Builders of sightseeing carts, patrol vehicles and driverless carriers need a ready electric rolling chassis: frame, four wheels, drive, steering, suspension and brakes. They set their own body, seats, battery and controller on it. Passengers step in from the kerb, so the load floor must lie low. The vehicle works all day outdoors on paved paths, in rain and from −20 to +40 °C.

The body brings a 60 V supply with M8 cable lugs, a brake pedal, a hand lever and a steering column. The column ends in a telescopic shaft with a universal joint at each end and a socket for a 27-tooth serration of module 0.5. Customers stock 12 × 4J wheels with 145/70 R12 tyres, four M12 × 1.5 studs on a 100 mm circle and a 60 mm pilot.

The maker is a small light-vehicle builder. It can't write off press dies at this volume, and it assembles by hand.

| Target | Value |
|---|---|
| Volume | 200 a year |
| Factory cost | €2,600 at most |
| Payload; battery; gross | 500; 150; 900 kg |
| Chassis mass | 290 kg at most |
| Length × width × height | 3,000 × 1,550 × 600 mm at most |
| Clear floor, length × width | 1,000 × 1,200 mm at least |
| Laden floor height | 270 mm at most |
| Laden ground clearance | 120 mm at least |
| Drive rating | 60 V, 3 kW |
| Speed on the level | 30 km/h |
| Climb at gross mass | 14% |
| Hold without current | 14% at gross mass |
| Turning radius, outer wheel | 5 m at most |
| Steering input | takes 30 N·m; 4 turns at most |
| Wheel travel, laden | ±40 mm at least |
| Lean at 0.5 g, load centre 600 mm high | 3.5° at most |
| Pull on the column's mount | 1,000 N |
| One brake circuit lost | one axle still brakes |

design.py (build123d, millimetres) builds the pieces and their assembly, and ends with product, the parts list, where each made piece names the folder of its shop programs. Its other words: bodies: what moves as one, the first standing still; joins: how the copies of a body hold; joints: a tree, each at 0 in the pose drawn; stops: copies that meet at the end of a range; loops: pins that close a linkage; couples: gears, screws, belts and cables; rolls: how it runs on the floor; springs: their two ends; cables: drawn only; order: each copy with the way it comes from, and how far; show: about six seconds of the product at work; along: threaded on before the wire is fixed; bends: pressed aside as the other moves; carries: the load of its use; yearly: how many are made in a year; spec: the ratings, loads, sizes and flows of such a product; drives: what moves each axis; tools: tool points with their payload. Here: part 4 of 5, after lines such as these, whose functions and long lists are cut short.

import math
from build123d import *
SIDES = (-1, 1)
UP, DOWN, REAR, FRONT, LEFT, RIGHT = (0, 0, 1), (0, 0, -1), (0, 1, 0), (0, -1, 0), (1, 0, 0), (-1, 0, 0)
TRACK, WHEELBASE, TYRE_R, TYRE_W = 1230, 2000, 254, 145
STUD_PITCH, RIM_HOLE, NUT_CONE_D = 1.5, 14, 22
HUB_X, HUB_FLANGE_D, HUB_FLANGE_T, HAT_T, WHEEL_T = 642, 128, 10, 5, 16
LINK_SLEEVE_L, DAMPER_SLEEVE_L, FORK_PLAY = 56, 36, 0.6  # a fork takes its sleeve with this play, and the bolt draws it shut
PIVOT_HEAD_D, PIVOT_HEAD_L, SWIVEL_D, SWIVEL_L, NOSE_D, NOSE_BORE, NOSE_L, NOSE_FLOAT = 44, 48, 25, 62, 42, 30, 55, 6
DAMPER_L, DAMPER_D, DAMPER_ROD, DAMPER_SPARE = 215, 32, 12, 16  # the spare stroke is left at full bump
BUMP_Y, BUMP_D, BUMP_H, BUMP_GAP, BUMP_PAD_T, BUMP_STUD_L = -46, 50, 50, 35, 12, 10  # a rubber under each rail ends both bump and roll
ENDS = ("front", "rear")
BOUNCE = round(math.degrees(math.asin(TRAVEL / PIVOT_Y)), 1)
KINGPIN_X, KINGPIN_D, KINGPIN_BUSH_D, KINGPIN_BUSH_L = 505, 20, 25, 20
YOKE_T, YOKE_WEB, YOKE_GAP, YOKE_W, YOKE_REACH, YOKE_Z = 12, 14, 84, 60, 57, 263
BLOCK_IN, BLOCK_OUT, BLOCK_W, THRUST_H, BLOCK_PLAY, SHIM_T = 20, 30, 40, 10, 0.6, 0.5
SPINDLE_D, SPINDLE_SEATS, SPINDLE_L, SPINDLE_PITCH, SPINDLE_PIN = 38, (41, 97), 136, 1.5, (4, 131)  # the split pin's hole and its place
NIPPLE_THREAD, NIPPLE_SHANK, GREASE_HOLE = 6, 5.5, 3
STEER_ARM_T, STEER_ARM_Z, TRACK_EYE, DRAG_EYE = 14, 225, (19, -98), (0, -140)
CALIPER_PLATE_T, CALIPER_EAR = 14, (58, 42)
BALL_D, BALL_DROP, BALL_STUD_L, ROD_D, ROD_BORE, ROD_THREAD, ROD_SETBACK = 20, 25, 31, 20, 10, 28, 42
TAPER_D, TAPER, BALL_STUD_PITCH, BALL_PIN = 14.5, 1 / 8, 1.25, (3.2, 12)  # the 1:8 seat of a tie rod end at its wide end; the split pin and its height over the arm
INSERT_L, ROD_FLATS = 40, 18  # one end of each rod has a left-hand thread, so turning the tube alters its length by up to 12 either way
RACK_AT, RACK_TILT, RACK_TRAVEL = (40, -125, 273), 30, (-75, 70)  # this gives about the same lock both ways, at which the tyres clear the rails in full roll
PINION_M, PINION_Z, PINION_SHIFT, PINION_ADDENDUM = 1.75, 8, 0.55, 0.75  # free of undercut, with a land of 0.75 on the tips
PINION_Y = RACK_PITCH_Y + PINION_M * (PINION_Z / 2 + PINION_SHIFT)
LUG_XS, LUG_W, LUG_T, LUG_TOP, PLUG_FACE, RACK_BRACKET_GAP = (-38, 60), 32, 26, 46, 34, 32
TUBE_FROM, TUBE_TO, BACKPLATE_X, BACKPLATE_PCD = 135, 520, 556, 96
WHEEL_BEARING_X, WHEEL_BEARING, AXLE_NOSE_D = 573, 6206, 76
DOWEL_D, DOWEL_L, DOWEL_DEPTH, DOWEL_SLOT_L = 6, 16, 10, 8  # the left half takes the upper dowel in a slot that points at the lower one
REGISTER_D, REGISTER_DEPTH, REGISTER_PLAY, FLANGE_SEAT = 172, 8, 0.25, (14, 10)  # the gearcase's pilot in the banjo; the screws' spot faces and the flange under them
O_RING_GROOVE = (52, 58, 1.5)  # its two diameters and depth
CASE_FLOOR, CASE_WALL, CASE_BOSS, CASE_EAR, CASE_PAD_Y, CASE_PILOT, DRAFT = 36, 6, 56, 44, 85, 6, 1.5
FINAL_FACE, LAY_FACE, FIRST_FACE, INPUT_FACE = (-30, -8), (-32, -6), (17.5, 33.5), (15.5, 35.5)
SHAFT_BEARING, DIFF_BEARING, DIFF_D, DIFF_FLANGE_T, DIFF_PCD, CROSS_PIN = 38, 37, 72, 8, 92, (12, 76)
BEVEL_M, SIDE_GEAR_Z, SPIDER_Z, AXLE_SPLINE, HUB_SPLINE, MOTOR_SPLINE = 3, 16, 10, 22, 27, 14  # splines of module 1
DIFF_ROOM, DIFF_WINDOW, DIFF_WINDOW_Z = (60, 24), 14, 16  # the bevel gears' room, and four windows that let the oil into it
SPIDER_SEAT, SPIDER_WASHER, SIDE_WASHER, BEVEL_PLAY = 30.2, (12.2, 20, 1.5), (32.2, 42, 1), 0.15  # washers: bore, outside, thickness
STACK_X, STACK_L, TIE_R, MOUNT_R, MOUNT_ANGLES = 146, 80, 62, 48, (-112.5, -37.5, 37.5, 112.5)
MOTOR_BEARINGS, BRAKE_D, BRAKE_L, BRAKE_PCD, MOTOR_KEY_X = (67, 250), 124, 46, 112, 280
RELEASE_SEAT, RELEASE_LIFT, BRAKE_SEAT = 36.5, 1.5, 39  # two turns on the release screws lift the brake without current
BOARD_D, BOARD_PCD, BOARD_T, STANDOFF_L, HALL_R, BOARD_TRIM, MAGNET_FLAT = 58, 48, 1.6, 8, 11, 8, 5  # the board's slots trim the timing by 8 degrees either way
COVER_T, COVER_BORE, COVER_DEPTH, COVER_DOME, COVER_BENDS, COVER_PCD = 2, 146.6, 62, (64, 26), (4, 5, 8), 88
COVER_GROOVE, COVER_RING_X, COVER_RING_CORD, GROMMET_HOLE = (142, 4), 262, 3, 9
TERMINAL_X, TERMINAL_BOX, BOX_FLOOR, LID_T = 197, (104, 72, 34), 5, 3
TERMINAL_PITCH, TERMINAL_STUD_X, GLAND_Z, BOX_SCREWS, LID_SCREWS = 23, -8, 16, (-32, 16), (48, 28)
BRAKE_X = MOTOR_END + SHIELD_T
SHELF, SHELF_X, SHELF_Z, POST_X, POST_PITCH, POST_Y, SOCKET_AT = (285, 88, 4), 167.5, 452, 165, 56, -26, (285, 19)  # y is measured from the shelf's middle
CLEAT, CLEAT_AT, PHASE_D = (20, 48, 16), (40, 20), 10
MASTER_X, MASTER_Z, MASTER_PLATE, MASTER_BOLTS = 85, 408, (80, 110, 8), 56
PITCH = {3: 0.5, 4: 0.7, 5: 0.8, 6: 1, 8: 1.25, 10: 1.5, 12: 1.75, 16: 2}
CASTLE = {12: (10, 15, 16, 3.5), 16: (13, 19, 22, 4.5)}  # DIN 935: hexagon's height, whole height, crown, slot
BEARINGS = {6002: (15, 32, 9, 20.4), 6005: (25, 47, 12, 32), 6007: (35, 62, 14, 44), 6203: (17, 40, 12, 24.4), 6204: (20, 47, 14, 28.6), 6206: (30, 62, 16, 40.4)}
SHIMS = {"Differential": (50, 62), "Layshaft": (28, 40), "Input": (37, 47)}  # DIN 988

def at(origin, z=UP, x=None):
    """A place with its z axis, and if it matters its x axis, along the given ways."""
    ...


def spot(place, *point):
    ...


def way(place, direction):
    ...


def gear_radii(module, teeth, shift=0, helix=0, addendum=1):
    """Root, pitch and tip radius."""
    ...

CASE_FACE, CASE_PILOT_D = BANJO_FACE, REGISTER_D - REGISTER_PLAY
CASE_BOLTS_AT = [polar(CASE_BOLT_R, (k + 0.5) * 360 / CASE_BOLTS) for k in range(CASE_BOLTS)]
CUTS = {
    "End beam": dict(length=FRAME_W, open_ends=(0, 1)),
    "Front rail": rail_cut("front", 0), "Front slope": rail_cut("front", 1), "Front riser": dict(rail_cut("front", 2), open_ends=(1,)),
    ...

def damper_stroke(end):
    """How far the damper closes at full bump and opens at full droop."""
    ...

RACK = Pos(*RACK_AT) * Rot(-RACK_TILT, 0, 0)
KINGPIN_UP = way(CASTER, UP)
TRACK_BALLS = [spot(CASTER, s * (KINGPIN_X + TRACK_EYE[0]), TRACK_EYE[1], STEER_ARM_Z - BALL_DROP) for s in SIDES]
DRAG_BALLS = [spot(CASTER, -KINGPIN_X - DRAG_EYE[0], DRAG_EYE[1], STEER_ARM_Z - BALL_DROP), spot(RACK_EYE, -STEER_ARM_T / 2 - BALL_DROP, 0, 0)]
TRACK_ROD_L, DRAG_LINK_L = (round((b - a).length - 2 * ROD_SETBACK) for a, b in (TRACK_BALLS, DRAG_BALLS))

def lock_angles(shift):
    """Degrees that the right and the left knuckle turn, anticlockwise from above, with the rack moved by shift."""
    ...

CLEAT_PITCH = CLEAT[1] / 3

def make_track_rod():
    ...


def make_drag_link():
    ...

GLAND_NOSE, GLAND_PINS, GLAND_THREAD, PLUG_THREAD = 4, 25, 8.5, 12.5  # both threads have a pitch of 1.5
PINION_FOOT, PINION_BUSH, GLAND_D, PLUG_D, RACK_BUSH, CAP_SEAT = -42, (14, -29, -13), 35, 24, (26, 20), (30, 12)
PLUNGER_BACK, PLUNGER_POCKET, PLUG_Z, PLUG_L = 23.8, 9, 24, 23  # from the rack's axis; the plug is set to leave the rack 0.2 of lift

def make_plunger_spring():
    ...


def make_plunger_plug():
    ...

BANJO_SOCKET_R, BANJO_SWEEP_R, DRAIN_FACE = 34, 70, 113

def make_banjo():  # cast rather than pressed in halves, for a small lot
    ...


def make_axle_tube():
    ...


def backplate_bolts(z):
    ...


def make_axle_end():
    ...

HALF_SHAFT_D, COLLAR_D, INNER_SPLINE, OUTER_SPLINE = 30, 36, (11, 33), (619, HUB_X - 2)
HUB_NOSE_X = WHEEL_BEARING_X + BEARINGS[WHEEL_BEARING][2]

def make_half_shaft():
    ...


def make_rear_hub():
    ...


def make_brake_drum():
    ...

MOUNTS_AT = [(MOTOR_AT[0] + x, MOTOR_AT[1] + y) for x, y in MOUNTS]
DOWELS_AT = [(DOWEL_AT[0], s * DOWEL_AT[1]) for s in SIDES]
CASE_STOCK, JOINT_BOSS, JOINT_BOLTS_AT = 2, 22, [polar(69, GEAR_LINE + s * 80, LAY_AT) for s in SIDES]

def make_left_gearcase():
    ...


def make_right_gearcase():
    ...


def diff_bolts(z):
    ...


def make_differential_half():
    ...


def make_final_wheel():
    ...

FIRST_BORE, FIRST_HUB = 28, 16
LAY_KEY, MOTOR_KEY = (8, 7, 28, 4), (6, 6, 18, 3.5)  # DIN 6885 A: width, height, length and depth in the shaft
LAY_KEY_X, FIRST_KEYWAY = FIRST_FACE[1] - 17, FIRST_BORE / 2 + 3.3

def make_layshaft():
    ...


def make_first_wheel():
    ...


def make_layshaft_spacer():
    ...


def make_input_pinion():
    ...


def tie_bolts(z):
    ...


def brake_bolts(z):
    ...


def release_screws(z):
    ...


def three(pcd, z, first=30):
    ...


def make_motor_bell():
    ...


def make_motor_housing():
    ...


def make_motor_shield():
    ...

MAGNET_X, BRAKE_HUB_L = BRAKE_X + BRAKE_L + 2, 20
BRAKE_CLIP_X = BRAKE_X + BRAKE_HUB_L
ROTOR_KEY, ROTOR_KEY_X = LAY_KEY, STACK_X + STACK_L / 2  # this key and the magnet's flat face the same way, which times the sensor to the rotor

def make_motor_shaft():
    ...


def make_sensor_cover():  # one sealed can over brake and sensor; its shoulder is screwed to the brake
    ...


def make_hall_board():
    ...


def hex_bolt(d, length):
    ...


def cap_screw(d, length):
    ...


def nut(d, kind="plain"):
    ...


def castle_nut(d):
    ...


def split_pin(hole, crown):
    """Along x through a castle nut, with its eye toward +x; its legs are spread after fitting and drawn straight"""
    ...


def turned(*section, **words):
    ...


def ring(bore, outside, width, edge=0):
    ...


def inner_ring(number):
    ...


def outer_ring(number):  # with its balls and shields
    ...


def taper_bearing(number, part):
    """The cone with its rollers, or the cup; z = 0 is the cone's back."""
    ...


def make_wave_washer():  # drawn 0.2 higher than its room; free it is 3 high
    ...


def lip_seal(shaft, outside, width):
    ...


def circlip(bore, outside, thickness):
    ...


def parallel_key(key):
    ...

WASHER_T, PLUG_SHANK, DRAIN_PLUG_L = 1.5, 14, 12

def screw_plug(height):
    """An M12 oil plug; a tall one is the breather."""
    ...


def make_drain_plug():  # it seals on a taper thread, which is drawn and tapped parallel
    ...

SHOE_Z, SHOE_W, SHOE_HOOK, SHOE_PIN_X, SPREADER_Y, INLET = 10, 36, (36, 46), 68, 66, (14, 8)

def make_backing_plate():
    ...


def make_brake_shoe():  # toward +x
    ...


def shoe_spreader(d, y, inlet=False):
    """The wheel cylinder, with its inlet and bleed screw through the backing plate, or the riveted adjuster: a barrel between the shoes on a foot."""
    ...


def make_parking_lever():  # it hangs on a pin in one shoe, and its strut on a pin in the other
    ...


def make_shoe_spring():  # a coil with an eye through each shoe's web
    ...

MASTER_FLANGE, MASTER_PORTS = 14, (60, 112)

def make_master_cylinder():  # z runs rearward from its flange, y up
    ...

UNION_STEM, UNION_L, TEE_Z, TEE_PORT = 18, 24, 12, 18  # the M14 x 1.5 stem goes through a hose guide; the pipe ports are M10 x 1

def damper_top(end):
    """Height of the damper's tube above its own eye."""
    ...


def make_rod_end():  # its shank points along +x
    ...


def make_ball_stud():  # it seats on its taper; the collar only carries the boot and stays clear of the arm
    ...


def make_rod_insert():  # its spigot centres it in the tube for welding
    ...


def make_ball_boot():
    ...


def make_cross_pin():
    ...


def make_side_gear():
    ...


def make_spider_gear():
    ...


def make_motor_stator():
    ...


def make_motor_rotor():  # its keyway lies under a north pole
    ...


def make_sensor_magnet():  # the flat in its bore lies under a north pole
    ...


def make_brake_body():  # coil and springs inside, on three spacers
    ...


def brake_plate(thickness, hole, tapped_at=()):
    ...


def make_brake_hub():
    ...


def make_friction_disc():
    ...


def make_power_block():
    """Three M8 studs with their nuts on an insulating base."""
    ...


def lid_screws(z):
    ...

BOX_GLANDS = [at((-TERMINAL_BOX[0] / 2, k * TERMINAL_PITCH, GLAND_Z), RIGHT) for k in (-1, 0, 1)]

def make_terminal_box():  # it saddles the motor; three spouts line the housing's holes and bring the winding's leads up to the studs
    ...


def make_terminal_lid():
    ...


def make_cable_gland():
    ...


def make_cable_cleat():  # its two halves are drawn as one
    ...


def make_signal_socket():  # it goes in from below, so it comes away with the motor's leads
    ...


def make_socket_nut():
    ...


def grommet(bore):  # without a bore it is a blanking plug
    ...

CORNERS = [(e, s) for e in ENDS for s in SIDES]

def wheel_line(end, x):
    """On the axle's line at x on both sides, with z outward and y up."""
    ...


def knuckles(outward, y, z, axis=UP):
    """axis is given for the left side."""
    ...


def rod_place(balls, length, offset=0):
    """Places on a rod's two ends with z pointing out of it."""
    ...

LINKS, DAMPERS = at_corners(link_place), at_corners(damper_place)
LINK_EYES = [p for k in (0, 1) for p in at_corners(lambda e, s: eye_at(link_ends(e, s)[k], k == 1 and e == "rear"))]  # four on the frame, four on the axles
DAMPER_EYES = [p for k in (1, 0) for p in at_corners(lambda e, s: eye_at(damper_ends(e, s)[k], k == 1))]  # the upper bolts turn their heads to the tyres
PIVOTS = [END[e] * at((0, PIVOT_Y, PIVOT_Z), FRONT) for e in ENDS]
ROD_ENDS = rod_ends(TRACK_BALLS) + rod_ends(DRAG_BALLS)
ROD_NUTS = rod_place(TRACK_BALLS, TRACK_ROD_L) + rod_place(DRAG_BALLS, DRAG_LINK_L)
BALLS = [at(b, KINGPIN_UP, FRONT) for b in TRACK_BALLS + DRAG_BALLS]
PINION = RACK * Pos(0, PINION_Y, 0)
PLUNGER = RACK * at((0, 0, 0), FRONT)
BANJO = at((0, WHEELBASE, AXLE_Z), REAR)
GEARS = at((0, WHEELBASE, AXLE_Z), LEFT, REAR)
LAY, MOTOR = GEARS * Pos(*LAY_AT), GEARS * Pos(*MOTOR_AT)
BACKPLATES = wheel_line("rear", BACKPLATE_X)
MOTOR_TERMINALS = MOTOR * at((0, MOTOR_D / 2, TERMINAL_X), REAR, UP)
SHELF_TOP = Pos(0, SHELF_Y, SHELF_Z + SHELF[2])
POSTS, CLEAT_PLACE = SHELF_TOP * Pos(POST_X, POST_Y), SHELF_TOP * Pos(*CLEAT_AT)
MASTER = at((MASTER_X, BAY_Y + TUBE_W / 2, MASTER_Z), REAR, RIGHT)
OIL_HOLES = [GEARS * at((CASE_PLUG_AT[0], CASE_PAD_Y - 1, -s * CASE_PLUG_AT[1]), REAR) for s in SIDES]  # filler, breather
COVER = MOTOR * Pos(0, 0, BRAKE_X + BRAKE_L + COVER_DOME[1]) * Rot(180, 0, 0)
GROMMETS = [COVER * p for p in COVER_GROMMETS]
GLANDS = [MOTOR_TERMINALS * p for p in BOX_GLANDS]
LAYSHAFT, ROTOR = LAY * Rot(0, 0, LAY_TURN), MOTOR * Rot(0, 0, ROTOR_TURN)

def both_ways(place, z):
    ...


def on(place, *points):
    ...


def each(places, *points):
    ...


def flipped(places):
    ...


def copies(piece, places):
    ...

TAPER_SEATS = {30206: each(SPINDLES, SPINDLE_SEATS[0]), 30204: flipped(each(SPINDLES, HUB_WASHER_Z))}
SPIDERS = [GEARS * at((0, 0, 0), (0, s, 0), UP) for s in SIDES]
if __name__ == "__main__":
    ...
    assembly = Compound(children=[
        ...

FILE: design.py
        PLUNGER * Pos(0, 0, PLUNGER_BACK - PLUNGER_POCKET) * make_plunger_spring(),  # Plunger spring
        PLUNGER * Pos(0, 0, PLUG_Z) * make_plunger_plug(),  # Plunger plug
        PLUNGER * Pos(0, 0, PLUG_FACE) * Rot(0, 0, 30) * nut(24, "thin"),  # Plug nut
        flipped(rod_place(TRACK_BALLS, TRACK_ROD_L))[0] * make_track_rod(),  # Track rod
        flipped(rod_place(DRAG_BALLS, DRAG_LINK_L))[0] * make_drag_link(),  # Drag link
        ROD_NUTS[1] * Pos(0, 0, -INSERT_L) * make_rod_insert(),  # Track rod insert
        ROD_NUTS[3] * Pos(0, 0, -INSERT_L) * make_rod_insert(),  # Drag link insert
        *copies(nut(12, "thin"), ROD_NUTS[::2]),  # Rod nut
        *copies(nut(12, "thin"), ROD_NUTS[1::2]),  # Left-hand rod nut
        *copies(make_rod_end(), ROD_ENDS[::2]),  # Rod end
        *copies(make_rod_end(), ROD_ENDS[1::2]),  # Left-hand rod end
        *copies(make_ball_boot(), ROD_ENDS),  # Ball boot
        *copies(make_ball_stud(), BALLS),  # Ball stud
        *copies(castle_nut(12), each(BALLS, BALL_DROP + STEER_ARM_T)),  # Ball stud nut
        *copies(split_pin(BALL_PIN[0], CASTLE[12][2]), each(BALLS, BALL_DROP + STEER_ARM_T + BALL_PIN[1])),  # Ball split pin
        BANJO * make_banjo(),  # Banjo
        BANJO * at((0, DRAIN_FACE, 0), REAR) * make_drain_plug(),  # Drain plug
        *copies(ring(12.2, 18, WASHER_T), OIL_HOLES),  # Sealing washer
        OIL_HOLES[0] * Pos(0, 0, WASHER_T) * screw_plug(6),  # Filler plug
        OIL_HOLES[1] * Pos(0, 0, WASHER_T) * screw_plug(32),  # Breather
        *copies(make_axle_tube(), wheel_line("rear", TUBE_FROM)),  # Axle tube
        *copies(make_axle_end(), BACKPLATES),  # Axle end
        *copies(make_half_shaft(), wheel_line("rear", 0)),  # Half shaft
        *copies(lip_seal(COLLAR_D, 52, 7), flipped(wheel_line("rear", WHEEL_BEARING_X - 3))),  # Axle seal
        *copies(circlip(55, 65, 2), wheel_line("rear", HUB_NOSE_X + 0.05)),  # Axle circlip
        *copies(make_rear_hub(), wheel_line("rear", HUB_X)),  # Rear hub
        *copies(make_brake_drum(), wheel_line("rear", HUB_X)),  # Brake drum
        *copies(make_backing_plate(), BACKPLATES),  # Backing plate
        *copies(make_brake_shoe(), [p * Rot(0, 0, a) for p in BACKPLATES for a in (0, 180)]),  # Brake shoe
        *copies(shoe_spreader(28, SPREADER_Y, inlet=True), BACKPLATES),  # Wheel cylinder
        *copies(shoe_spreader(18, -SPREADER_Y), BACKPLATES),  # Shoe adjuster
        *copies(make_parking_lever(), BACKPLATES),  # Parking lever
        *copies(make_shoe_spring(), each(BACKPLATES, *[(0, s * SHOE_HOOK[1], SHOE_Z + SHOE_W / 2) for s in SIDES])),  # Shoe spring
        *copies(cap_screw(8, 12), each(BACKPLATES, *backplate_bolts(3))),  # Backing plate screw
        GEARS * make_left_gearcase(),  # Left gearcase
        GEARS * make_right_gearcase(),  # Right gearcase
        *copies(turned(0, [(DOWEL_D, DOWEL_L)], edge=0.6), on(GEARS, *[(x, y, -DOWEL_L / 2) for x, y in DOWELS_AT])),  # Dowel
        *copies(cap_screw(8, 20), [GEARS * at((CASE_FACE + FLANGE_SEAT[1], y, z), LEFT) for z, y in CASE_BOLTS_AT]),  # Flange screw
        *copies(cap_screw(8, 120), flipped(on(GEARS, *[(x, y, -CASE_EAR) for x, y in MOUNTS_AT]))),  # Motor mount screw
        *copies(cap_screw(8, 40), flipped(on(GEARS, *[(x, y, -JOINT_BOSS) for x, y in JOINT_BOLTS_AT]))),  # Joint screw
        *copies(make_differential_half(), both_ways(GEARS, 0)),  # Differential half
        GEARS * make_final_wheel(),  # Final wheel
        *copies(cap_screw(8, 35), on(GEARS, *diff_bolts(DIFF_FLANGE_T))),  # Differential screw
        GEARS * at((0, 0, 0), REAR) * make_cross_pin(),  # Cross pin
        *copies(make_side_gear(), wheel_line("rear", 0)),  # Side gear
        *copies(make_spider_gear(), [p * Rot(0, 0, 180 / SPIDER_Z) for p in SPIDERS]),  # Spider gear
        *copies(ring(*SIDE_WASHER), wheel_line("rear", DIFF_ROOM[1] - SIDE_WASHER[2])),  # Side gear washer

        *copies(ring(*SPIDER_WASHER), each(SPIDERS, SPIDER_SEAT - SPIDER_WASHER[2] - BEVEL_PLAY / 3)),  # Spider washer
        LAYSHAFT * make_layshaft(),  # Layshaft
        LAYSHAFT * make_first_wheel(),  # First wheel
        LAYSHAFT * Pos(0, 0, FIRST_FACE[1]) * make_layshaft_spacer(),  # Layshaft spacer
        LAYSHAFT * Pos(FIRST_BORE / 2 - LAY_KEY[3], 0, LAY_KEY_X) * parallel_key(LAY_KEY),  # Layshaft key
        ROTOR * Pos(9 - MOTOR_KEY[3], 0, MOTOR_KEY_X) * parallel_key(MOTOR_KEY),  # Motor key
        ROTOR * make_input_pinion(),  # Input pinion
        *copies(inner_ring(6007), both_ways(GEARS, DIFF_BEARING)),  # Bearing 6007 inner
        *copies(outer_ring(6007), both_ways(GEARS, DIFF_BEARING)),  # Bearing 6007 outer
        *copies(inner_ring(6203), both_ways(LAY, SHAFT_BEARING)),  # Bearing 6203 inner
        *copies(outer_ring(6203), both_ways(LAY, SHAFT_BEARING)),  # Bearing 6203 outer
        *copies(inner_ring(6005), both_ways(MOTOR, SHAFT_BEARING)),  # Bearing 6005 inner
        *copies(outer_ring(6005), both_ways(MOTOR, SHAFT_BEARING)),  # Bearing 6005 outer
        both_ways(GEARS, DIFF_BEARING + 14)[0] * ring(*SHIMS["Differential"], SHIM_T),  # Differential shim
        both_ways(LAY, SHAFT_BEARING + 12)[0] * ring(*SHIMS["Layshaft"], SHIM_T),  # Layshaft shim
        both_ways(MOTOR, SHAFT_BEARING + 12)[0] * ring(*SHIMS["Input"], SHIM_T),  # Input shim
        *copies(inner_ring(6204), on(MOTOR, *MOTOR_BEARINGS)),  # Bearing 6204 inner
        *copies(outer_ring(6204), on(MOTOR, *MOTOR_BEARINGS)),  # Bearing 6204 outer
        MOTOR * Pos(0, 0, MOTOR_BEARINGS[1] + 14) * make_wave_washer(),  # Wave washer
        *copies(inner_ring(WHEEL_BEARING), wheel_line("rear", WHEEL_BEARING_X)),  # Bearing 6206 inner
        *copies(outer_ring(WHEEL_BEARING), wheel_line("rear", WHEEL_BEARING_X)),  # Bearing 6206 outer
        *copies(taper_bearing(30206, "cone"), TAPER_SEATS[30206]),  # Bearing 30206 inner
        *copies(taper_bearing(30206, "cup"), TAPER_SEATS[30206]),  # Bearing 30206 outer
        *copies(taper_bearing(30204, "cone"), TAPER_SEATS[30204]),  # Bearing 30204 inner
        *copies(taper_bearing(30204, "cup"), TAPER_SEATS[30204]),  # Bearing 30204 outer
        MOTOR * make_motor_bell(),  # Motor bell
        MOTOR * Pos(0, 0, CASE_BOSS + O_RING_GROOVE[2] / 2) * Torus(O_RING_GROOVE[0] / 2 + 1, 1),  # Motor O-ring
        MOTOR * Pos(0, 0, MOTOR_BEARINGS[0] - 2) * Rot(180, 0, 0) * lip_seal(20, 35, 7),  # Motor seal
        MOTOR * make_motor_housing(),  # Motor housing
        MOTOR * make_motor_shield(),  # Motor shield
        MOTOR * Pos(0, 0, STACK_X + 0.3) * make_motor_stator(),  # Motor stator
        ROTOR * make_motor_shaft(),  # Motor shaft
        ROTOR * Pos(0, 0, STACK_X) * make_motor_rotor(),  # Motor rotor
        ROTOR * Pos(13 - ROTOR_KEY[3], 0, ROTOR_KEY_X) * parallel_key(ROTOR_KEY),  # Rotor key
        *copies(cap_screw(6, 200), on(MOTOR, *tie_bolts(BRAKE_X - 7))),  # Tie bolt
        MOTOR * Pos(0, 0, BRAKE_X) * brake_plate(4, 6.6),  # Brake friction plate
        ROTOR * Pos(0, 0, BRAKE_X + 4.05) * make_friction_disc(),  # Brake friction disc
        ROTOR * Pos(0, 0, BRAKE_X) * make_brake_hub(),  # Brake hub
        ROTOR * Pos(0, 0, BRAKE_CLIP_X + 0.05) * circlip(17, 22, 1.2),  # Brake circlip
        MOTOR * Pos(0, 0, BRAKE_X + 12) * brake_plate(6, 9.2, release_screws(0)),  # Brake pressure plate
        MOTOR * Pos(0, 0, BRAKE_X) * make_brake_body(),  # Brake coil body
        *copies(cap_screw(6, 50), on(MOTOR, *brake_bolts(BRAKE_X + BRAKE_SEAT))),  # Brake screw
        *copies(cap_screw(6, 25), on(MOTOR, *release_screws(BRAKE_X + RELEASE_SEAT + RELEASE_LIFT))),  # Release screw
        ROTOR * Pos(0, 0, MAGNET_X) * make_sensor_magnet(),  # Sensor magnet
        *copies(ring(3.2, 6, STANDOFF_L), on(MOTOR, *three(BOARD_PCD, BRAKE_X + BRAKE_L))),  # Board spacer
        MOTOR * Pos(0, 0, BRAKE_X + BRAKE_L + STANDOFF_L) * make_hall_board(),  # Hall board
        *copies(cap_screw(3, 16), on(MOTOR, *three(BOARD_PCD, BRAKE_X + BRAKE_L + STANDOFF_L + BOARD_T))),  # Board screw
        COVER * make_sensor_cover(),  # Sensor cover
        MOTOR * Pos(0, 0, COVER_RING_X) * Torus((COVER_GROOVE[0] + COVER_RING_CORD) / 2, COVER_RING_CORD / 2),  # Cover O-ring
        *copies(grommet(5), GROMMETS),  # Grommet
        *copies(grommet(0), on(MOTOR, *release_screws(BRAKE_X + BRAKE_L + COVER_T))),  # Blanking plug
        *copies(cap_screw(4, 10), on(MOTOR, *three(COVER_PCD, BRAKE_X + BRAKE_L + COVER_T))),  # Cover screw
        MOTOR_TERMINALS * make_terminal_box(),  # Terminal box
        MOTOR_TERMINALS * Pos(0, 0, TERMINAL_BOX[2]) * make_terminal_lid(),  # Terminal lid
        *copies(cap_screw(4, 10), on(MOTOR_TERMINALS, *[(x, 0, BOX_FLOOR) for x in BOX_SCREWS], *lid_screws(TERMINAL_BOX[2] + LID_T))),  # Terminal screw
        *copies(make_cable_gland(), GLANDS),  # Cable gland
        CLEAT_PLACE * make_cable_cleat(),  # Cable cleat
        *copies(cap_screw(4, 20), on(CLEAT_PLACE, *[(0, s * CLEAT_PITCH / 2, CLEAT[2]) for s in SIDES])),  # Cleat screw
        POSTS * make_power_block(),  # Power terminal block
        *copies(cap_screw(6, 30), on(POSTS, *[(s * POST_PITCH / 2, 0, 15) for s in SIDES])),  # Power block screw
        *copies(nut(6, "lock"), flipped(on(POSTS, *[(s * POST_PITCH / 2, 0, -SHELF[2]) for s in SIDES]))),  # Lock nut M6
        SHELF_TOP * Pos(*SOCKET_AT, -SHELF[2]) * make_signal_socket(),  # Signal socket
        SHELF_TOP * Pos(*SOCKET_AT) * make_socket_nut(),  # Socket nut
        MASTER * Pos(0, 0, MASTER_PLATE[2]) * make_master_cylinder(),  # Master cylinder
        *copies(hex_bolt(8, 20), flipped(on(MASTER, *[(s * MASTER_BOLTS / 2, 0, 0) for s in SIDES]))),  # Master cylinder bolt
    ])


# ---------------------------------------------------------------- product

def n(name, *numbers):
    return [f"{name}-{k}" for k in numbers or (1,)]


def every(names, *numbers):
    return [copy for name in names.split(", ") for copy in n(name, *numbers)]


def span(first, last):
    return range(first, last + 1)


def quad(k):
    return span(4 * k - 3, 4 * k)


def bearing(number, *numbers):
    return every(f"Bearing {number} inner, Bearing {number} outer", *numbers)


def made(names, material, finish):
    return {name: {"folder": name.lower().replace(" ", "_").replace("-", "_"), "material": material, "finish": finish} for name in names.split(", ")}


def bought(what, finish="zinc steel", material="steel C45", **more):
    return {"bought": what, "finish": finish, "material": material, **more}


def thread(male, d, start, end, pitch=None):
    """start and end are points, or heights on the piece's axis."""
    return {"male": male, "d": d, "pitch": pitch or PITCH[d], "from": start if isinstance(start, tuple) else (0, 0, start), "to": end if isinstance(end, tuple) else (0, 0, end)}


def tapped(d, points, depth):
    return [thread(False, d, (x, y, z), (x, y, z - depth)) for x, y, z in points]


BLACK, RUBBER, YELLOW_ZINC = "#16181c paint", "black rubber", "#c9b55c zinc"
FRAME_TUBES = ", ".join(name for name in CUTS if "swing arm" not in name)
WHEEL = "alloy wheel 12 x 4J, 4 on PCD 100 with 60 degree seats, with tubeless tyre 145/70 R12"
DRUM_BRAKE = "hydraulic drum brake 180 x 36 on its backing plate, with hand-brake lever and cable"
CALIPER = "fixed hydraulic brake caliper with two opposed pistons, pads and bleed screws"
MOTOR_BRAKE = "spring-applied electromagnetic brake 40 N m, 60 V 35 W, tapped for release screws"
MOTOR_SET = "frameless permanent-magnet motor 60 V 3 kW, 3000 rpm, 36 N m peak, with thermistor"
BALL_JOINT = "tie rod end with M12 shank, 20 mm ball, 1:8 taper stud of 42CrMo4 with a yield of 900 MPa, and boot, right-hand or left-hand"
BAR_BUSH = "split D bush for an 18 mm anti-roll bar, with its strap"
BEVELS = "forged differential bevel gear set, module 3"

pieces = {
    **made(FRAME_TUBES + ", Lever plate, Cable anchor, Terminal shelf, Master plate, Hose guide, Pivot cheek, Link clevis, Damper clevis, Spring pan, Seat spigot, Front hanger, Rear hanger, Nose plate, Nose sleeve", "mild steel S235", BLACK),
    **made("Front link, Rear link, Link eye, Beam bracket, Rack bracket, Track rod, Bar pad, Bump pad, Front bump seat, Rear bump seat", "mild steel S235", BLACK),
    **made("Front swing arm, Rear swing arm, Front beam, Yoke web, Yoke cheek, Caliper plate, Knuckle block, Left steering arm, Right steering arm, Axle tube, Axle end", "structural steel S355", BLACK),
    **made("Drag link", "mild steel S235", YELLOW_ZINC),
    **made("Thrust washer", "mild steel S235", "zinc steel"),
    **made("Pivot pin, Pivot sleeve, Plunger plug, Pinion gland", "steel C45", "zinc steel"),
    **made("Layshaft spacer", "steel C45", "steel"),
    **made("Front spring, Rear spring", "spring steel", BLACK),
    **made("Plunger spring", "spring steel", "steel"),
    **made("Kingpin, Steering pinion, Final wheel, Layshaft, First wheel, Input pinion", "case-hardening steel 16MnCr5", "steel"),
    **made("Half shaft, Motor shaft", "alloy steel 42CrMo4", "steel"),
    **made("Rack", "alloy steel 42CrMo4", "zinc steel"),
    **made("Anti-roll bar", "alloy steel 42CrMo4", BLACK),
    **made("Front hub, Rear hub", "ductile iron", BLACK),
    **made("Differential half", "ductile iron", "cast iron"),
    **made("Brake disc", "cast iron", "cast iron"),
    **made("Brake drum", "cast iron", BLACK),
    **made("Banjo", "cast steel", BLACK),
    **made("Rack housing, Left gearcase, Right gearcase, Motor bell", "aluminium A356", "aluminium"),
    **made("Rack cap, Motor housing, Motor shield", "aluminium 6061-T6", "aluminium"),
    **made("Sensor cover", "aluminium 5052-H32", BLACK),
    **made("Plunger", "phosphor bronze", "bronze"),
    **made("Hall board", "FR4", "green plastic"),
    **{name: {"bought": standard} for name, standard in {
        "Link bolt": "ISO4017 M12x80", "Damper bolt": "ISO4017 M12x60", "Lock nut M12": "ISO7040 M12", "Lock nut M16": "ISO7040 M16", "Hub washer": "ISO7089 M16",
        "Kingpin set screw": "ISO4026 M5x12", "Lock stop bolt": "ISO4017 M10x45", "Lock stop nut": "ISO4035 M10", "Caliper bolt": "ISO4017 M8x25", "Strap screw": "ISO4762 M8x16",
        "Union nut": "ISO4035 M14x1.5", "Release screw": "ISO4762 M6x25", "Cleat screw": "ISO4762 M4x20", "Cable gland": "GLAND M16", "Cover O-ring": "ORING 142x3",
        "Rack bolt": "ISO4017 M10x20", "Rod nut": "ISO4035 M12", "Backing plate screw": "ISO4762 M8x12", "Dowel": "ISO2338 6x16",
        "Flange screw": "ISO4762 M8x20", "Joint screw": "ISO4762 M8x40", "Motor mount screw": "ISO4762 M8x120", "Differential screw": "ISO4762 M8x35", "Brake screw": "ISO4762 M6x50",
        "Board screw": "ISO4762 M3x16", "Cover screw": "ISO4762 M4x10", "Terminal screw": "ISO4762 M4x10", "Power block screw": "ISO4762 M6x30", "Lock nut M6": "ISO7040 M6",
        "Master cylinder bolt": "ISO4017 M8x20"}.items()},
    **{f"Bearing {number} {part}": {"bought": f"BEARING {number}"} for number in BEARINGS if number not in (6007, 6206) for part in ("inner", "outer")},
    **{f"Bearing {number} {part}": bought(f"ball bearing {number}", "steel", "bearing steel 100Cr6", grams=grams) for number, *masses in ((6007, 55, 100), (6206, 70, 130)) for part, grams in zip(("inner", "outer"), masses)},
    **{f"Bearing {number} {part}": bought(f"taper roller bearing {number}", "steel", "bearing steel 100Cr6", grams=grams) for number, *masses in ((30204, 80, 45), (30206, 150, 80)) for part, grams in zip(("inner", "outer"), masses)},
    **{f"Thrust bearing {part} race": bought("shrouded kingpin thrust ball bearing 20 x 37 x 10", "steel", "bearing steel 100Cr6") for part in ("lower", "upper")},
    **{f"{name} shim": bought(f"shim DIN 988 {bore} x {outside}, picked from 0.1 to 1", "steel") for name, (bore, outside) in {**SHIMS, "Kingpin": (KINGPIN_D, 28)}.items()},
    "Wave washer": bought("wave washer for a 47 bearing, 150 N", "blackened steel", "spring steel", flexible=True),
    "Grease nipple": bought("grease nipple DIN 71412 A M6", threads=[thread(True, NIPPLE_THREAD, 0, -NIPPLE_SHANK)]),
    "Wheel nut": bought("wheel nut M12x1.5 with 60 degree cone, closed", "chrome", threads=[thread(False, 12, -6, 16, STUD_PITCH)]),
    "Spindle nut": bought("castle nut DIN 935 M16x1.5", threads=[thread(False, 16, 0, CASTLE[16][1], SPINDLE_PITCH)]),
    "Ball stud nut": bought("castle nut DIN 935 M12x1.25", threads=[thread(False, 12, 0, CASTLE[12][1], BALL_STUD_PITCH)]),
    "Spindle split pin": bought("split pin ISO 1234 4 x 28", material="mild steel S235"),
    "Ball split pin": bought("split pin ISO 1234 3.2 x 22", material="mild steel S235"),
    "Left-hand rod nut": bought("thin nut M12 left-hand", threads=[thread(False, 12, 0, 6)]),
    **{f"{name} insert": bought("weld-on tube end with spanner flats, M12 left-hand", finish, "mild steel S235", threads=[thread(False, 12, INSERT_L, INSERT_L - ROD_THREAD - 2)]) for name, finish in (("Track rod", BLACK), ("Drag link", YELLOW_ZINC))},
    "Tie bolt": bought("motor through bolt M6 x 200, socket head", threads=[thread(True, 6, -170, -200)]),
    "Plug nut": bought("thin nut M24x1.5", YELLOW_ZINC, threads=[thread(False, PLUG_D, 0, 12, 1.5)]),
    "Cross pin": bought("hardened cross pin 12 x 88, round ends", "steel", "bearing steel 100Cr6"),
    **{name: bought("parallel key DIN 6885 A {} x {} x {}".format(*key), "steel") for name, key in (("Layshaft key", LAY_KEY), ("Motor key", MOTOR_KEY), ("Rotor key", ROTOR_KEY))},
    "Brake circlip": bought("circlip DIN 471 18", "blackened steel", "spring steel", flexible=True),
    "Kingpin circlip": bought("circlip DIN 471 20", "blackened steel", "spring steel", flexible=True),
    "Pinion circlip": bought("circlip DIN 471 15", "blackened steel", "spring steel", flexible=True),
    "Axle circlip": bought("circlip DIN 472 62", "blackened steel", "spring steel", flexible=True),
    "Pinion bush": bought("oil-filled sintered bronze bush 10 x 14 x 16", "bronze", "sintered bronze"),
    "Pivot bush": bought("flanged bronze bush 16 x 22 x 16 with grease grooves, flange 28 x 3", "bronze", "phosphor bronze"),
    **{name: bought(f"bronze bush {size} with grease grooves", "bronze", "phosphor bronze") for name, size in (("Nose bush", "25 x 30 x 25"), ("Kingpin bush", "20 x 25 x 20"))},
    "Rack bush": bought("bronze bush 22 x 26 x 20", "bronze", "phosphor bronze"),
    "Motor O-ring": {"bought": "ORING 52x2"},
    **{name: bought(f"shaft seal {size}", RUBBER, "rubber NBR") for name, size in (("Hub seal", "38 x 62 x 7"), ("Axle seal", "36 x 52 x 7"), ("Motor seal", "20 x 35 x 7"), ("Pinion seal", "15 x 26 x 7"))},
    **{f"{name} bush": bought(f"ball bush 34 x {length}, bore 12", RUBBER, "rubber NR") for name, length in (("Link", LINK_SLEEVE_L), ("Damper", DAMPER_SLEEVE_L))},
    **{f"{name} bush sleeve": bought(f"ball bush 34 x {length}, bore 12") for name, length in (("Link", LINK_SLEEVE_L), ("Damper", DAMPER_SLEEVE_L))},
    **{f"{e.title()} damper {part}": bought(f"{e} hydraulic damper, {DAMPER_L} between eyes", finish) for e in ENDS for part, finish in (("tube", BLACK), ("rod", "chrome"))},
    "Bump stop": bought("conical bump rubber 50 x 50 with M8 stud", RUBBER, "rubber NR", threads=[thread(True, 8, 0, -BUMP_STUD_L)]),
    "Bar bush": bought(BAR_BUSH, RUBBER, "rubber NR"),
    "Bar strap": bought(BAR_BUSH, material="mild steel S235"),
    "Spring pad": bought("rubber seat 104 for a suspension spring", RUBBER, "rubber NR"),
    "Rim": bought(WHEEL, "aluminium", "aluminium A356"),
    "Tyre": bought(WHEEL, RUBBER, "rubber NR", grams=4800),
    "Wheel stud": bought("knurled wheel stud M12x1.5", threads=[thread(True, 12, 4, HAT_T + WHEEL_T + 13, STUD_PITCH)]),
    "Grease cap": bought("hub grease cap 47"),
    "Caliper": bought(CALIPER, BLACK, "ductile iron", grams=1700, threads=tapped(8, [(CALIPER_EAR[0], s * CALIPER_EAR[1], 12) for s in SIDES], 12)),
    "Brake pad": bought(CALIPER, "dark grey paint", grams=70),
    "Backing plate": bought(DRUM_BRAKE, BLACK, "steel DC01"),
    "Brake shoe": bought(DRUM_BRAKE, "dark grey paint", grams=260),
    "Wheel cylinder": bought(DRUM_BRAKE, "cast iron", "cast iron"),
    "Shoe adjuster": bought(DRUM_BRAKE),
    "Parking lever": bought(DRUM_BRAKE),
    "Brake union": bought("bulkhead end M14x1.5 of a brake hose, for a 4.75 pipe", threads=[thread(True, 14, 0, -UNION_STEM, 1.5)]),
    "Brake tee": bought("brake pipe tee M10x1 with M14x1.5 stud", "brass", "brass CW617N", threads=[thread(True, 14, 0, -UNION_STEM, 1.5)]),
    "Pipe clip": bought("weld-on clip for a 4.75 pipe", BLACK, "steel DC01"),
    "Shoe spring": bought(DRUM_BRAKE, "blackened steel", "spring steel", grams=15),
    "Master cylinder": bought("tandem brake master cylinder 19 mm with reservoir", "aluminium", "aluminium A356", grams=600, threads=tapped(8, [(s * MASTER_BOLTS / 2, 0, MASTER_FLANGE) for s in SIDES], MASTER_FLANGE)),
    **{name: bought(BALL_JOINT, YELLOW_ZINC, threads=[thread(True, 12, (ROD_SETBACK - 12, 0, 0), (ROD_SETBACK + 22, 0, 0))]) for name in ("Rod end", "Left-hand rod end")},
    "Ball stud": bought(BALL_JOINT, material="alloy steel 42CrMo4", threads=[thread(True, 12, BALL_DROP + STEER_ARM_T - 1, BALL_DROP + BALL_STUD_L, BALL_STUD_PITCH)]),
    "Ball boot": bought(BALL_JOINT, RUBBER, "rubber CR"),
    "Bellows": bought("steering rack bellows 26 to 34", RUBBER, "rubber CR"),
    "Small bellows clip": bought("ear clip 30", "stainless steel", "stainless steel 304", flexible=True),
    "Large bellows clip": bought("ear clip 38", "stainless steel", "stainless steel 304", flexible=True),
    "Drain plug": bought("taper-threaded oil drain screw M12, for a hexagon key", threads=[thread(True, 12, 0, -DRAIN_PLUG_L)]),
    "Filler plug": bought("oil plug M12", YELLOW_ZINC, threads=[thread(True, 12, 0, -PLUG_SHANK)]),
    "Breather": bought("gearcase breather M12", threads=[thread(True, 12, 0, -PLUG_SHANK)]),
    "Axle washer": bought("heavy washer DIN 7349 17 x 40 x 6", "zinc steel", "steel C45"),
    "Sealing washer": bought("copper sealing ring DIN 7603 12 x 18 x 1.5", "copper", "copper"),
    "Side gear": bought(BEVELS + ", side gear", "steel", "case-hardening steel 16MnCr5"),
    "Spider gear": bought(BEVELS + ", pinion", "steel", "case-hardening steel 16MnCr5"),
    "Side gear washer": bought("bronze thrust washer 32 x 42 x 1", "bronze", "phosphor bronze"),
    "Spider washer": bought("bronze thrust washer 12 x 20 x 1.5", "bronze", "phosphor bronze"),
    "Motor stator": bought(MOTOR_SET, "copper", "electrical steel M400-50A", grams=6200),
    "Motor rotor": bought(MOTOR_SET, "steel", "electrical steel M400-50A", grams=2600),
    **{f"Brake {part}": bought(MOTOR_BRAKE, "blackened steel") for part in ("friction plate", "hub")},
    "Brake pressure plate": bought(MOTOR_BRAKE, "blackened steel", threads=tapped(6, release_screws(6), 6)),
    "Brake friction disc": bought(MOTOR_BRAKE, "dark grey paint", grams=130),
    "Brake coil body": bought(MOTOR_BRAKE, BLACK, threads=tapped(4, three(COVER_PCD, BRAKE_L), 10) + tapped(3, three(BOARD_PCD, BRAKE_L), 10)),
    "Sensor magnet": bought("eight-pole ring magnet 12 x 28 x 5 with a D bore", "black plastic", grams=12),
    "Board spacer": bought("nylon spacer 3.2 x 6 x 8", "white plastic", "PA6"),
    "Grommet": bought("grommet 5 for a 9 hole", RUBBER, "rubber EPDM"),
    "Blanking plug": bought("blanking grommet for a 9 hole", RUBBER, "rubber EPDM"),
    "Cable cleat": bought("cable cleat for three 10 mm cables", "black plastic", "PA6"),
    "Terminal box": bought("terminal box for a 146 frame, three M8 studs, 250 A, with threaded inserts", "black plastic", "PA6-GF30", grams=230,
                           threads=tapped(4, lid_screws(TERMINAL_BOX[2]), 9) + [thread(False, 16, tuple(spot(p)), tuple(spot(p, 0, 0, -8)), 1.5) for p in BOX_GLANDS]),
    "Terminal lid": bought("lid with seal for that terminal box", "black plastic", "PA6-GF30"),
    "Power terminal block": bought("power terminal block, three M8 studs, 250 A", "stainless steel", "bakelite", grams=200),
    "Signal socket": bought("sealed panel socket, 12 pins, 5 A", "black plastic", "PA6-GF30", grams=25, threads=[thread(True, 20, 0, 18, 1.5)]),
    "Socket nut": bought("panel nut M20x1.5", "black plastic", "PA6-GF30", threads=[thread(False, 20, 0, 5, 1.5)]),
}
for name, threads in {
    "Pivot pin": [thread(True, 16, PIVOT_HEAD_L / 2 + SWIVEL_L + 3.5, PIVOT_HEAD_L / 2 + SWIVEL_L + 26)],
    "Knuckle block": [thread(True, 16, SPINDLE_SEATS[1] + 16, SPINDLE_L, SPINDLE_PITCH)],
    "Plunger plug": [thread(True, PLUG_D, 0, PLUG_L, 1.5)],
    "Pinion gland": [thread(True, GLAND_D, GLAND_NOSE, 16, 1.5)],
    "Rack housing": [thread(False, PLUG_D, (0, -PLUG_FACE, 0), (0, PLUG_THREAD - PLUG_FACE, 0), 1.5), thread(False, GLAND_D, (0, PINION_Y, LUG_TOP), (0, PINION_Y, LUG_TOP - GLAND_THREAD), 1.5)],
}.items():
    pieces[name]["threads"] = threads

HANDS = ("right", "left")
CORNER_NAMES = [f"{e} {hand}" for e in ENDS for hand in HANDS]
STEER_TURNS = [round(math.degrees(shift / gear_radii(PINION_M, PINION_Z)[1]), 1) for shift in RACK_TRAVEL]
ROLL = 7
ROD_END_COPIES, ROD_NUT_COPIES = ([copy for k in (1, 2) for copy in every(names, k)] for names in ("Rod end, Left-hand rod end", "Rod nut, Left-hand rod nut"))
SEAT_COPIES = every("Front bump seat, Rear bump seat", 1, 2)


def axle_kit(k):
    """What both axles carry of the suspension."""
    end, low = ENDS[k - 1].title(), (2 * k + 3, 2 * k + 4)
    return (every(f"{end} swing arm, {end} bump seat", 1, 2) + every("Nose plate, Nose sleeve", k) + n("Nose bush", 2 * k - 1, 2 * k) + n("Grease nipple", k + 2) + n("Lock nut M12", *low, *(j + 10 for j in low))
            + every("Damper clevis, Spring pan, Seat spigot, Spring pad, Link bush sleeve, Link bolt, Damper bush sleeve, Damper bolt, Bar pad, Bar bush, Bar strap", *low) + n("Strap screw", *quad(k + 2)))


bodies = {
    "frame": [],
    **{f"{e} pivot": every("Pivot pin, Thrust washer", k) + n("Pivot bush", 2 * k - 1, 2 * k) + n("Lock nut M16", k + 2) + n("Grease nipple", k + 4) for k, e in enumerate(ENDS, 1)},
    "front axle": axle_kit(1) + every("Front hanger, Beam bracket, Yoke web, Kingpin, Kingpin circlip, Kingpin shim, Grease nipple, Thrust bearing upper race, Rack bracket, Rack bolt", 1, 2) + every("Yoke cheek, Kingpin set screw", *span(1, 4))
    + every("Front beam, Rack housing, Rack bush, Rack cap, Bellows, Large bellows clip, Pinion bush, Bearing 6002 outer, Pinion gland, Pinion seal, Plunger spring, Plunger plug, Plug nut"),
    "rear axle": axle_kit(2) + n("Link clevis", 5, 6) + every("Hose guide, Union nut", 4) + n("Pipe clip", *span(7, 10)) + n("Terminal screw", *span(1, 6))
    + every("Rear hanger, Sealing washer, Axle tube, Axle end, Axle seal, Axle circlip, Backing plate, Wheel cylinder, Shoe adjuster, Parking lever, Dowel, Joint screw, Release screw, Grommet, Blanking plug", 1, 2)
    + every("Bearing 6206 outer, Bearing 6007 outer, Bearing 6203 outer, Bearing 6005 outer, Bearing 6204 outer", 1, 2) + every("Differential shim, Layshaft shim, Input shim, Wave washer, Brake tee")
    + every("Brake shoe, Shoe spring, Motor mount screw, Tie bolt", *span(1, 4)) + every("Backing plate screw, Flange screw", *span(1, 8)) + every("Brake screw, Board spacer, Board screw, Cover screw, Cable gland", 1, 2, 3)
    + every("Banjo, Drain plug, Filler plug, Breather, Motor O-ring, Left gearcase, Right gearcase, Motor bell, Motor seal, Motor housing, Motor shield, Motor stator, Brake friction plate, Brake pressure plate, Brake coil body, Hall board, Sensor cover, Cover O-ring, Terminal box, Terminal lid"),
    **{f"{name} link": n(f"{CORNERS[k][0].title()} link", k % 2 + 1) + every("Link eye, Link bush", k + 1, k + 5) for k, name in enumerate(CORNER_NAMES)},
    **{f"{name} damper rod": n(f"{CORNERS[k][0].title()} damper rod", k % 2 + 1) + n("Damper bush", k + 1) for k, name in enumerate(CORNER_NAMES)},
    **{f"{name} damper tube": n(f"{CORNERS[k][0].title()} damper tube", k % 2 + 1) + n("Damper bush", k + 5) for k, name in enumerate(CORNER_NAMES)},
    **{f"{hand} knuckle": n(f"{hand.title()} steering arm") + every("Kingpin bush, Brake pad, Caliper bolt", 2 * k - 1, 2 * k) + every("Ball stud, Ball stud nut, Ball split pin", *((1, 3), (2,))[k - 1])
       + every("Knuckle block, Caliper plate, Caliper, Lock stop bolt, Lock stop nut, Thrust bearing lower race, Bearing 30204 inner, Bearing 30206 inner, Hub washer, Spindle nut, Spindle split pin", k) for k, hand in enumerate(HANDS, 1)},
    **{f"front {hand} wheel": every("Front hub, Hub seal, Grease cap, Brake disc, Bearing 30204 outer, Bearing 30206 outer, Rim, Tyre", k) + every("Wheel stud, Wheel nut", *quad(k)) for k, hand in enumerate(HANDS, 1)},
    **{f"rear {hand} wheel": every("Half shaft, Side gear, Rear hub, Brake drum, Bearing 6206 inner, Axle washer, Lock nut M16", k) + every("Rim, Tyre", k + 2) + every("Wheel stud, Wheel nut", *quad(k + 2)) for k, hand in enumerate(HANDS, 1)},
    "plunger": n("Plunger"),
    "pinion": every("Steering pinion, Bearing 6002 inner, Pinion circlip"),
    "rack": every("Rack, Small bellows clip") + every("Ball stud, Ball stud nut, Ball split pin", 4),
    "track rod": every("Track rod, Track rod insert") + n("Ball boot", 1, 2) + ROD_END_COPIES[:2] + ROD_NUT_COPIES[:2],
    "drag link": every("Drag link, Drag link insert") + n("Ball boot", 3, 4) + ROD_END_COPIES[2:] + ROD_NUT_COPIES[2:],
    "differential case": every("Differential half, Bearing 6007 inner, Side gear washer, Spider washer", 1, 2) + every("Final wheel, Cross pin") + n("Differential screw", *span(1, 6)),
    **{f"spider {k}": n("Spider gear", k) for k in (1, 2)},
    "layshaft": every("Layshaft, First wheel, Layshaft spacer, Layshaft key") + n("Bearing 6203 inner", 1, 2),
    "rotor": every("Motor shaft, Motor rotor, Input pinion, Brake hub, Brake friction disc, Sensor magnet, Motor key, Rotor key, Brake circlip") + every("Bearing 6005 inner, Bearing 6204 inner", 1, 2),
}


def joined(how, *pairs):
    """Each pair is two lists of copies; a list of one meets all of the other."""
    return [[a[k % len(a)], b[k % len(b)], how] for a, b in pairs for k in range(max(len(a), len(b)))]


TWO, FOUR, EIGHT = (1, 2), span(1, 4), span(1, 8)
# Every screw in a tapped hole is set with thread locker. The gearcase's halves and flange, the drain plug, the motor's registers, the terminal box and the cover's shoulder
# take flange sealant. The axle holds 1.1 l of gear oil, which stands 15 mm deep in the differential. The spindle nuts are set to leave the hubs 0.05 to 0.15 of end float.
joins = joined(  # MIG fillets
    "weld",
    (n("Floor rail", *TWO), n("Cross member", 1, 1, 2, 2, 3, 3)), (n("Rear riser", *TWO), n("Cross member", 4)),
    (n("Outrigger", *EIGHT), n("Sill", 1, 1, 1, 1, 2, 2, 2, 2)), (n("Outrigger", 1, 5, 2, 6, 3, 7), n("Floor rail", *TWO)), (n("Outrigger", 4, 8), n("Rear riser", *TWO)),
    (n("Centre member", *TWO), n("Cross member", 1, 2, 2, 3)), (n("Short centre member"), n("Cross member", 3, 4)), (n("Lever plate"), n("Centre member", 2)),
    (n("Floor rail", *TWO), every("Front riser, Rear riser", *TWO)), (every("Front slope, Rear slope", *TWO), every("Front riser, Rear riser, Front rail, Rear rail", *TWO)),
    (every("Front rail, Rear rail", *TWO), n("End beam", 1, 1, 2, 2)), (n("Front rail", *TWO), n("Cross member", 5)), (n("Rear rail", *TWO), n("Cross member", 6, 6) + n("Platform member", 1, 1)),
    (every("Column bearer, Short column bearer, Master plate"), n("Cross member", 5)), (every("Column bearer, Terminal shelf"), n("End beam", *TWO)),
    (n("Pivot cheek", *FOUR), n("Cross member", 1, 1, 4, 4)), (n("Link clevis", *FOUR), n("Cross member", 1, 1) + n("Rear riser", *TWO)), (n("Damper clevis", *FOUR), every("Damper mount, Rear rail", *TWO)),
    (n("Hose guide", *FOUR), n("Front rail", *TWO) + n("Cross member", 4) + n("Axle tube", 2)), (n("Cable anchor"), n("Lever plate")),
    (n("Pipe clip", *span(1, 10)), every("Front rail, Front riser", 2) + n("Cross member", *FOUR) + n("Axle tube", 1, 1, 2, 2)),
    (every("Bump post, Damper mount", *TWO), n("Front rail", *TWO)), (n("Bump pad", *FOUR), every("Bump post, Rear rail", *TWO)), (SEAT_COPIES, n("Front beam", 1, 1) + n("Axle tube", *TWO)),
    (n("Bar pad", *EIGHT), n("Cross member", 1, 1, 4, 4) + every("Front swing arm, Rear swing arm", *TWO)),
    (every("Track rod, Drag link"), every("Track rod insert, Drag link insert")), (n("Yoke cheek", *FOUR), n("Yoke web", 1, 1, 2, 2)),
    (n("Spring pan", *FOUR), n("Cross member", 5, 5, 6, 6)), (n("Spring pan", *EIGHT), n("Seat spigot", *EIGHT)),
    (every("Front hanger, Rear hanger", *TWO), every("Front swing arm, Rear swing arm", *TWO)), (every("Front swing arm, Rear swing arm", *TWO), n("Nose plate", 1, 1, 2, 2)), (n("Nose plate", *TWO), n("Nose sleeve", *TWO)),
    (n("Spring pan", 7, 8), n("Rear swing arm", *TWO)),
    (n("Front beam"), every("Yoke web, Front hanger, Beam bracket, Rack bracket", *TWO) + every("Damper clevis, Spring pan", 5, 6)),
    (n("Axle tube", *TWO), n("Banjo", 1, 1) + every("Axle end, Rear hanger", *TWO) + n("Link clevis", 5, 6) + n("Damper clevis", 7, 8)),
    (every("Front link, Rear link", *TWO), n("Link eye", *EIGHT)),
    (n("Knuckle block", *TWO), n("Caliper plate", *TWO) + every("Right steering arm, Left steering arm")),
) + joined(
    "press",  # bushes, seals, keys, pins and the studs' knurls are drawn at nominal size; they are sold oversize
    (n("Spring pad", *EIGHT), n("Seat spigot", *EIGHT)), (n("Nose bush", *FOUR), n("Nose sleeve", 1, 1, 2, 2)), (n("Pivot bush", *FOUR), n("Pivot pin", 1, 1, 2, 2)),
    (n("Link bush", *EIGHT), n("Link eye", *EIGHT)), (n("Damper bush", *EIGHT), every("Front damper rod, Rear damper rod, Front damper tube, Rear damper tube", *TWO)),
    (n("Kingpin bush", *FOUR), n("Knuckle block", 1, 1, 2, 2)),
    (n("Front hub", *TWO), every("Bearing 30204 outer, Bearing 30206 outer, Hub seal, Grease cap", *TWO)), (n("Knuckle block", *TWO), n("Bearing 30206 inner", *TWO)),
    *[([hub], n("Wheel stud", *quad(k))) for k, hub in enumerate(every("Front hub, Rear hub", *TWO), 1)],
    (n("Ball boot", *FOUR), ROD_END_COPIES),
    (n("Rack housing"), every("Rack bush, Rack cap, Pinion bush, Bearing 6002 outer, Bellows")), (n("Steering pinion"), n("Bearing 6002 inner")), (n("Pinion gland"), n("Pinion seal")),
    (n("Axle end", *TWO), n("Axle seal", *TWO) + n("Bearing 6206 outer", *TWO)), (n("Half shaft", *TWO), every("Bearing 6206 inner, Rear hub", *TWO)),
    (every("Right gearcase, Left gearcase"), every("Bearing 6007 outer, Bearing 6203 outer, Bearing 6005 outer", *TWO)), (n("Right gearcase"), n("Dowel", *TWO)),
    (n("Differential half", *TWO), n("Bearing 6007 inner", *TWO)), (n("Layshaft"), n("Bearing 6203 inner", *TWO) + n("Layshaft key")), (n("Input pinion"), n("Bearing 6005 inner", *TWO)),
    (n("Motor shaft"), every("Motor rotor, Motor key, Rotor key") + n("Bearing 6204 inner", *TWO)),
    (n("Motor bell"), every("Motor seal, Bearing 6204 outer")), (n("Motor housing"), n("Motor stator")),
) + joined("snap", (n("Kingpin circlip", *TWO), n("Kingpin", *TWO)), (n("Pinion circlip"), n("Steering pinion")), (n("Axle circlip", *TWO), n("Axle end", *TWO)), (every("Grommet, Blanking plug", *TWO), n("Sensor cover")),
           (n("Brake circlip"), n("Motor shaft"))
           ) + joined("clamp", (n("Large bellows clip"), n("Bellows"))) + joined("glue", (n("Motor shaft"), n("Sensor magnet"))) + joined("linked", (n("Shoe spring", *FOUR), n("Brake shoe", *FOUR)))


def joint(name, kind, parent, child, place, axis, **more):
    return {"name": name, "type": kind, "on": parent, "moves": child, "at": spot(place), "axis": axis, **more}


def ball(first, second, place):
    return {"between": [first, second], "type": "ball", "at": spot(place), "axis": LEFT}


LOCKS = [[round(low - 0.1, 1), round(high + 0.1, 1)] for low, high in zip(*map(lock_angles, RACK_TRAVEL))]
joints, loops, stops = [], [], []
for e, pivot, axis in zip(ENDS, PIVOTS, (RIGHT, LEFT)):
    joints += [joint(f"{e} bounce", "hinge", "frame", f"{e} pivot", pivot, axis, range=[-BOUNCE, BOUNCE]),
               joint(f"{e} roll", "turn-slide", f"{e} pivot", f"{e} axle", pivot * Pos(0, 0, PIVOT_HEAD_L / 2 + NOSE_L / 2), way(pivot, DOWN), range={"turn": [-ROLL, ROLL], "slide": [-0.7, NOSE_FLOAT]})]
    rubbers = [[f"Bump stop-{k + 1}", SEAT_COPIES[k]] for k, corner in enumerate(CORNERS) if corner[0] == e]  # squeezed by 20 at full bump and by 12 at full roll
    stops += [{"joint": f"{e} bounce", "at": BOUNCE, "between": rubbers[0]},
              *[{"joint": f"{e} roll.turn", "at": s * axis[0] * ROLL, "between": pair} for s, pair in zip(SIDES, rubbers)],
              {"joint": f"{e} bounce", "at": -BOUNCE, "between": every(f"{e.title()} damper tube, {e.title()} damper rod")}]
for k, (name, (e, _)) in enumerate(zip(CORNER_NAMES, CORNERS)):
    closes, opens = damper_stroke(e)
    joints += [joint(f"{name} link", "ball", "frame", f"{name} link", LINK_EYES[k], LEFT),
               joint(f"{name} damper eye", "ball", "frame", f"{name} damper rod", DAMPER_EYES[k], LEFT),
               joint(f"{name} damper", "slide", f"{name} damper rod", f"{name} damper tube", DAMPERS[k] * Pos(0, 0, damper_top(e)), way(DAMPERS[k], UP), range=[-opens, closes])]
    loops += [ball(f"{name} link", f"{e} axle", LINK_EYES[k + 4]), ball(f"{name} damper tube", f"{e} axle", DAMPER_EYES[k + 4])]
for hand, kingpin, hub, lock in zip(HANDS, knuckles(0, 0, YOKE_Z), wheel_line("front", TRACK / 2), LOCKS):
    joints += [joint(f"{hand} kingpin", "hinge", "front axle", f"{hand} knuckle", kingpin, KINGPIN_UP, range=lock),
               joint(f"front {hand} wheel", "hinge", f"{hand} knuckle", f"front {hand} wheel", hub, LEFT)]

joints += [
    joint("steering", "hinge", "front axle", "pinion", PINION, way(PINION, UP), range=STEER_TURNS, holds_by="hand"),  # through the column that comes with the body
    joint("rack", "slide", "front axle", "rack", RACK, LEFT, range=list(RACK_TRAVEL)),
    joint("plunger", "slide", "front axle", "plunger", PLUNGER * Pos(0, 0, 18), way(PLUNGER, UP), range=[0, round(PLUG_Z - PLUNGER_BACK, 2)]),
    joint("drag link", "ball", "rack", "drag link", BALLS[3], KINGPIN_UP),
    joint("track rod", "ball", "right knuckle", "track rod", BALLS[0], KINGPIN_UP),
    joint("rear wheels", "hinge", "rear axle", "differential case", GEARS, LEFT),
    joint("layshaft", "hinge", "rear axle", "layshaft", LAY, LEFT),
    joint("motor", "hinge", "rear axle", "rotor", MOTOR * Pos(0, 0, STACK_X), LEFT),
    *[joint(f"rear {hand} wheel", "hinge", "differential case", f"rear {hand} wheel", hub, LEFT) for hand, hub in zip(HANDS, wheel_line("rear", 28))],
    *[joint(f"spider {k}", "hinge", "differential case", f"spider {k}", GEARS * Pos(0, s * 22, 0), (0, 0, s)) for k, s in enumerate(SIDES, 1)],
]
loops += [ball("drag link", "right knuckle", BALLS[2]), ball("track rod", "left knuckle", BALLS[1])]
stops += [{"joint": "steering", "at": turns, "between": every("Lock stop bolt, Yoke web", k)} for k, turns in enumerate(STEER_TURNS, 1)]


def put(names, toward=None, travel=300, **more):
    return {"put": names, **({"from": toward, "travel": travel} if toward else {}), **more}


def singly(names, toward=None, travel=300):
    return [put([name], toward, travel) for name in names]


def aside(name, steps, toward=None, travel=300, **more):
    """Built aside as a group, then put in."""
    return [{"group": name, "steps": steps}, put([f"@{name}"], toward, travel, **more)]


OUTWARD = {1: RIGHT, 2: LEFT}
INWARD = {1: LEFT, 2: RIGHT}
OUT_OF_FLOOR = {1: FRONT, 2: REAR}
TOWARD_FLOOR = {1: REAR, 2: FRONT}

frame_steps = [
    put(n("Cross member")), put(n("Floor rail", *TWO), UP), put(n("Cross member", 2, 3), UP), put(every("Rear riser, Front riser", *TWO), UP), put(n("Cross member", 4), UP),
    put(n("Centre member", *TWO) + n("Short centre member"), UP), put(n("Outrigger", *EIGHT), UP), put(n("Sill", *TWO) + n("Lever plate"), UP),
    put(every("Front slope, Rear slope", *TWO), UP), put(every("Front rail, Rear rail", *TWO), UP), put(n("End beam", *TWO) + n("Cross member", 5, 6) + n("Platform member"), UP),
    put(every("Column bearer, Short column bearer, Terminal shelf, Master plate, Cable anchor") + n("Pipe clip", *TWO), UP),
    put(every("Bump post, Damper mount", *TWO), DOWN, 400), put(every("Pivot cheek, Link clevis, Damper clevis, Spring pan, Bar pad, Bump pad", *FOUR) + n("Hose guide", 1, 2, 3) + n("Pipe clip", *span(3, 6)), DOWN, 400), put(n("Seat spigot", *FOUR), DOWN, 400),
]
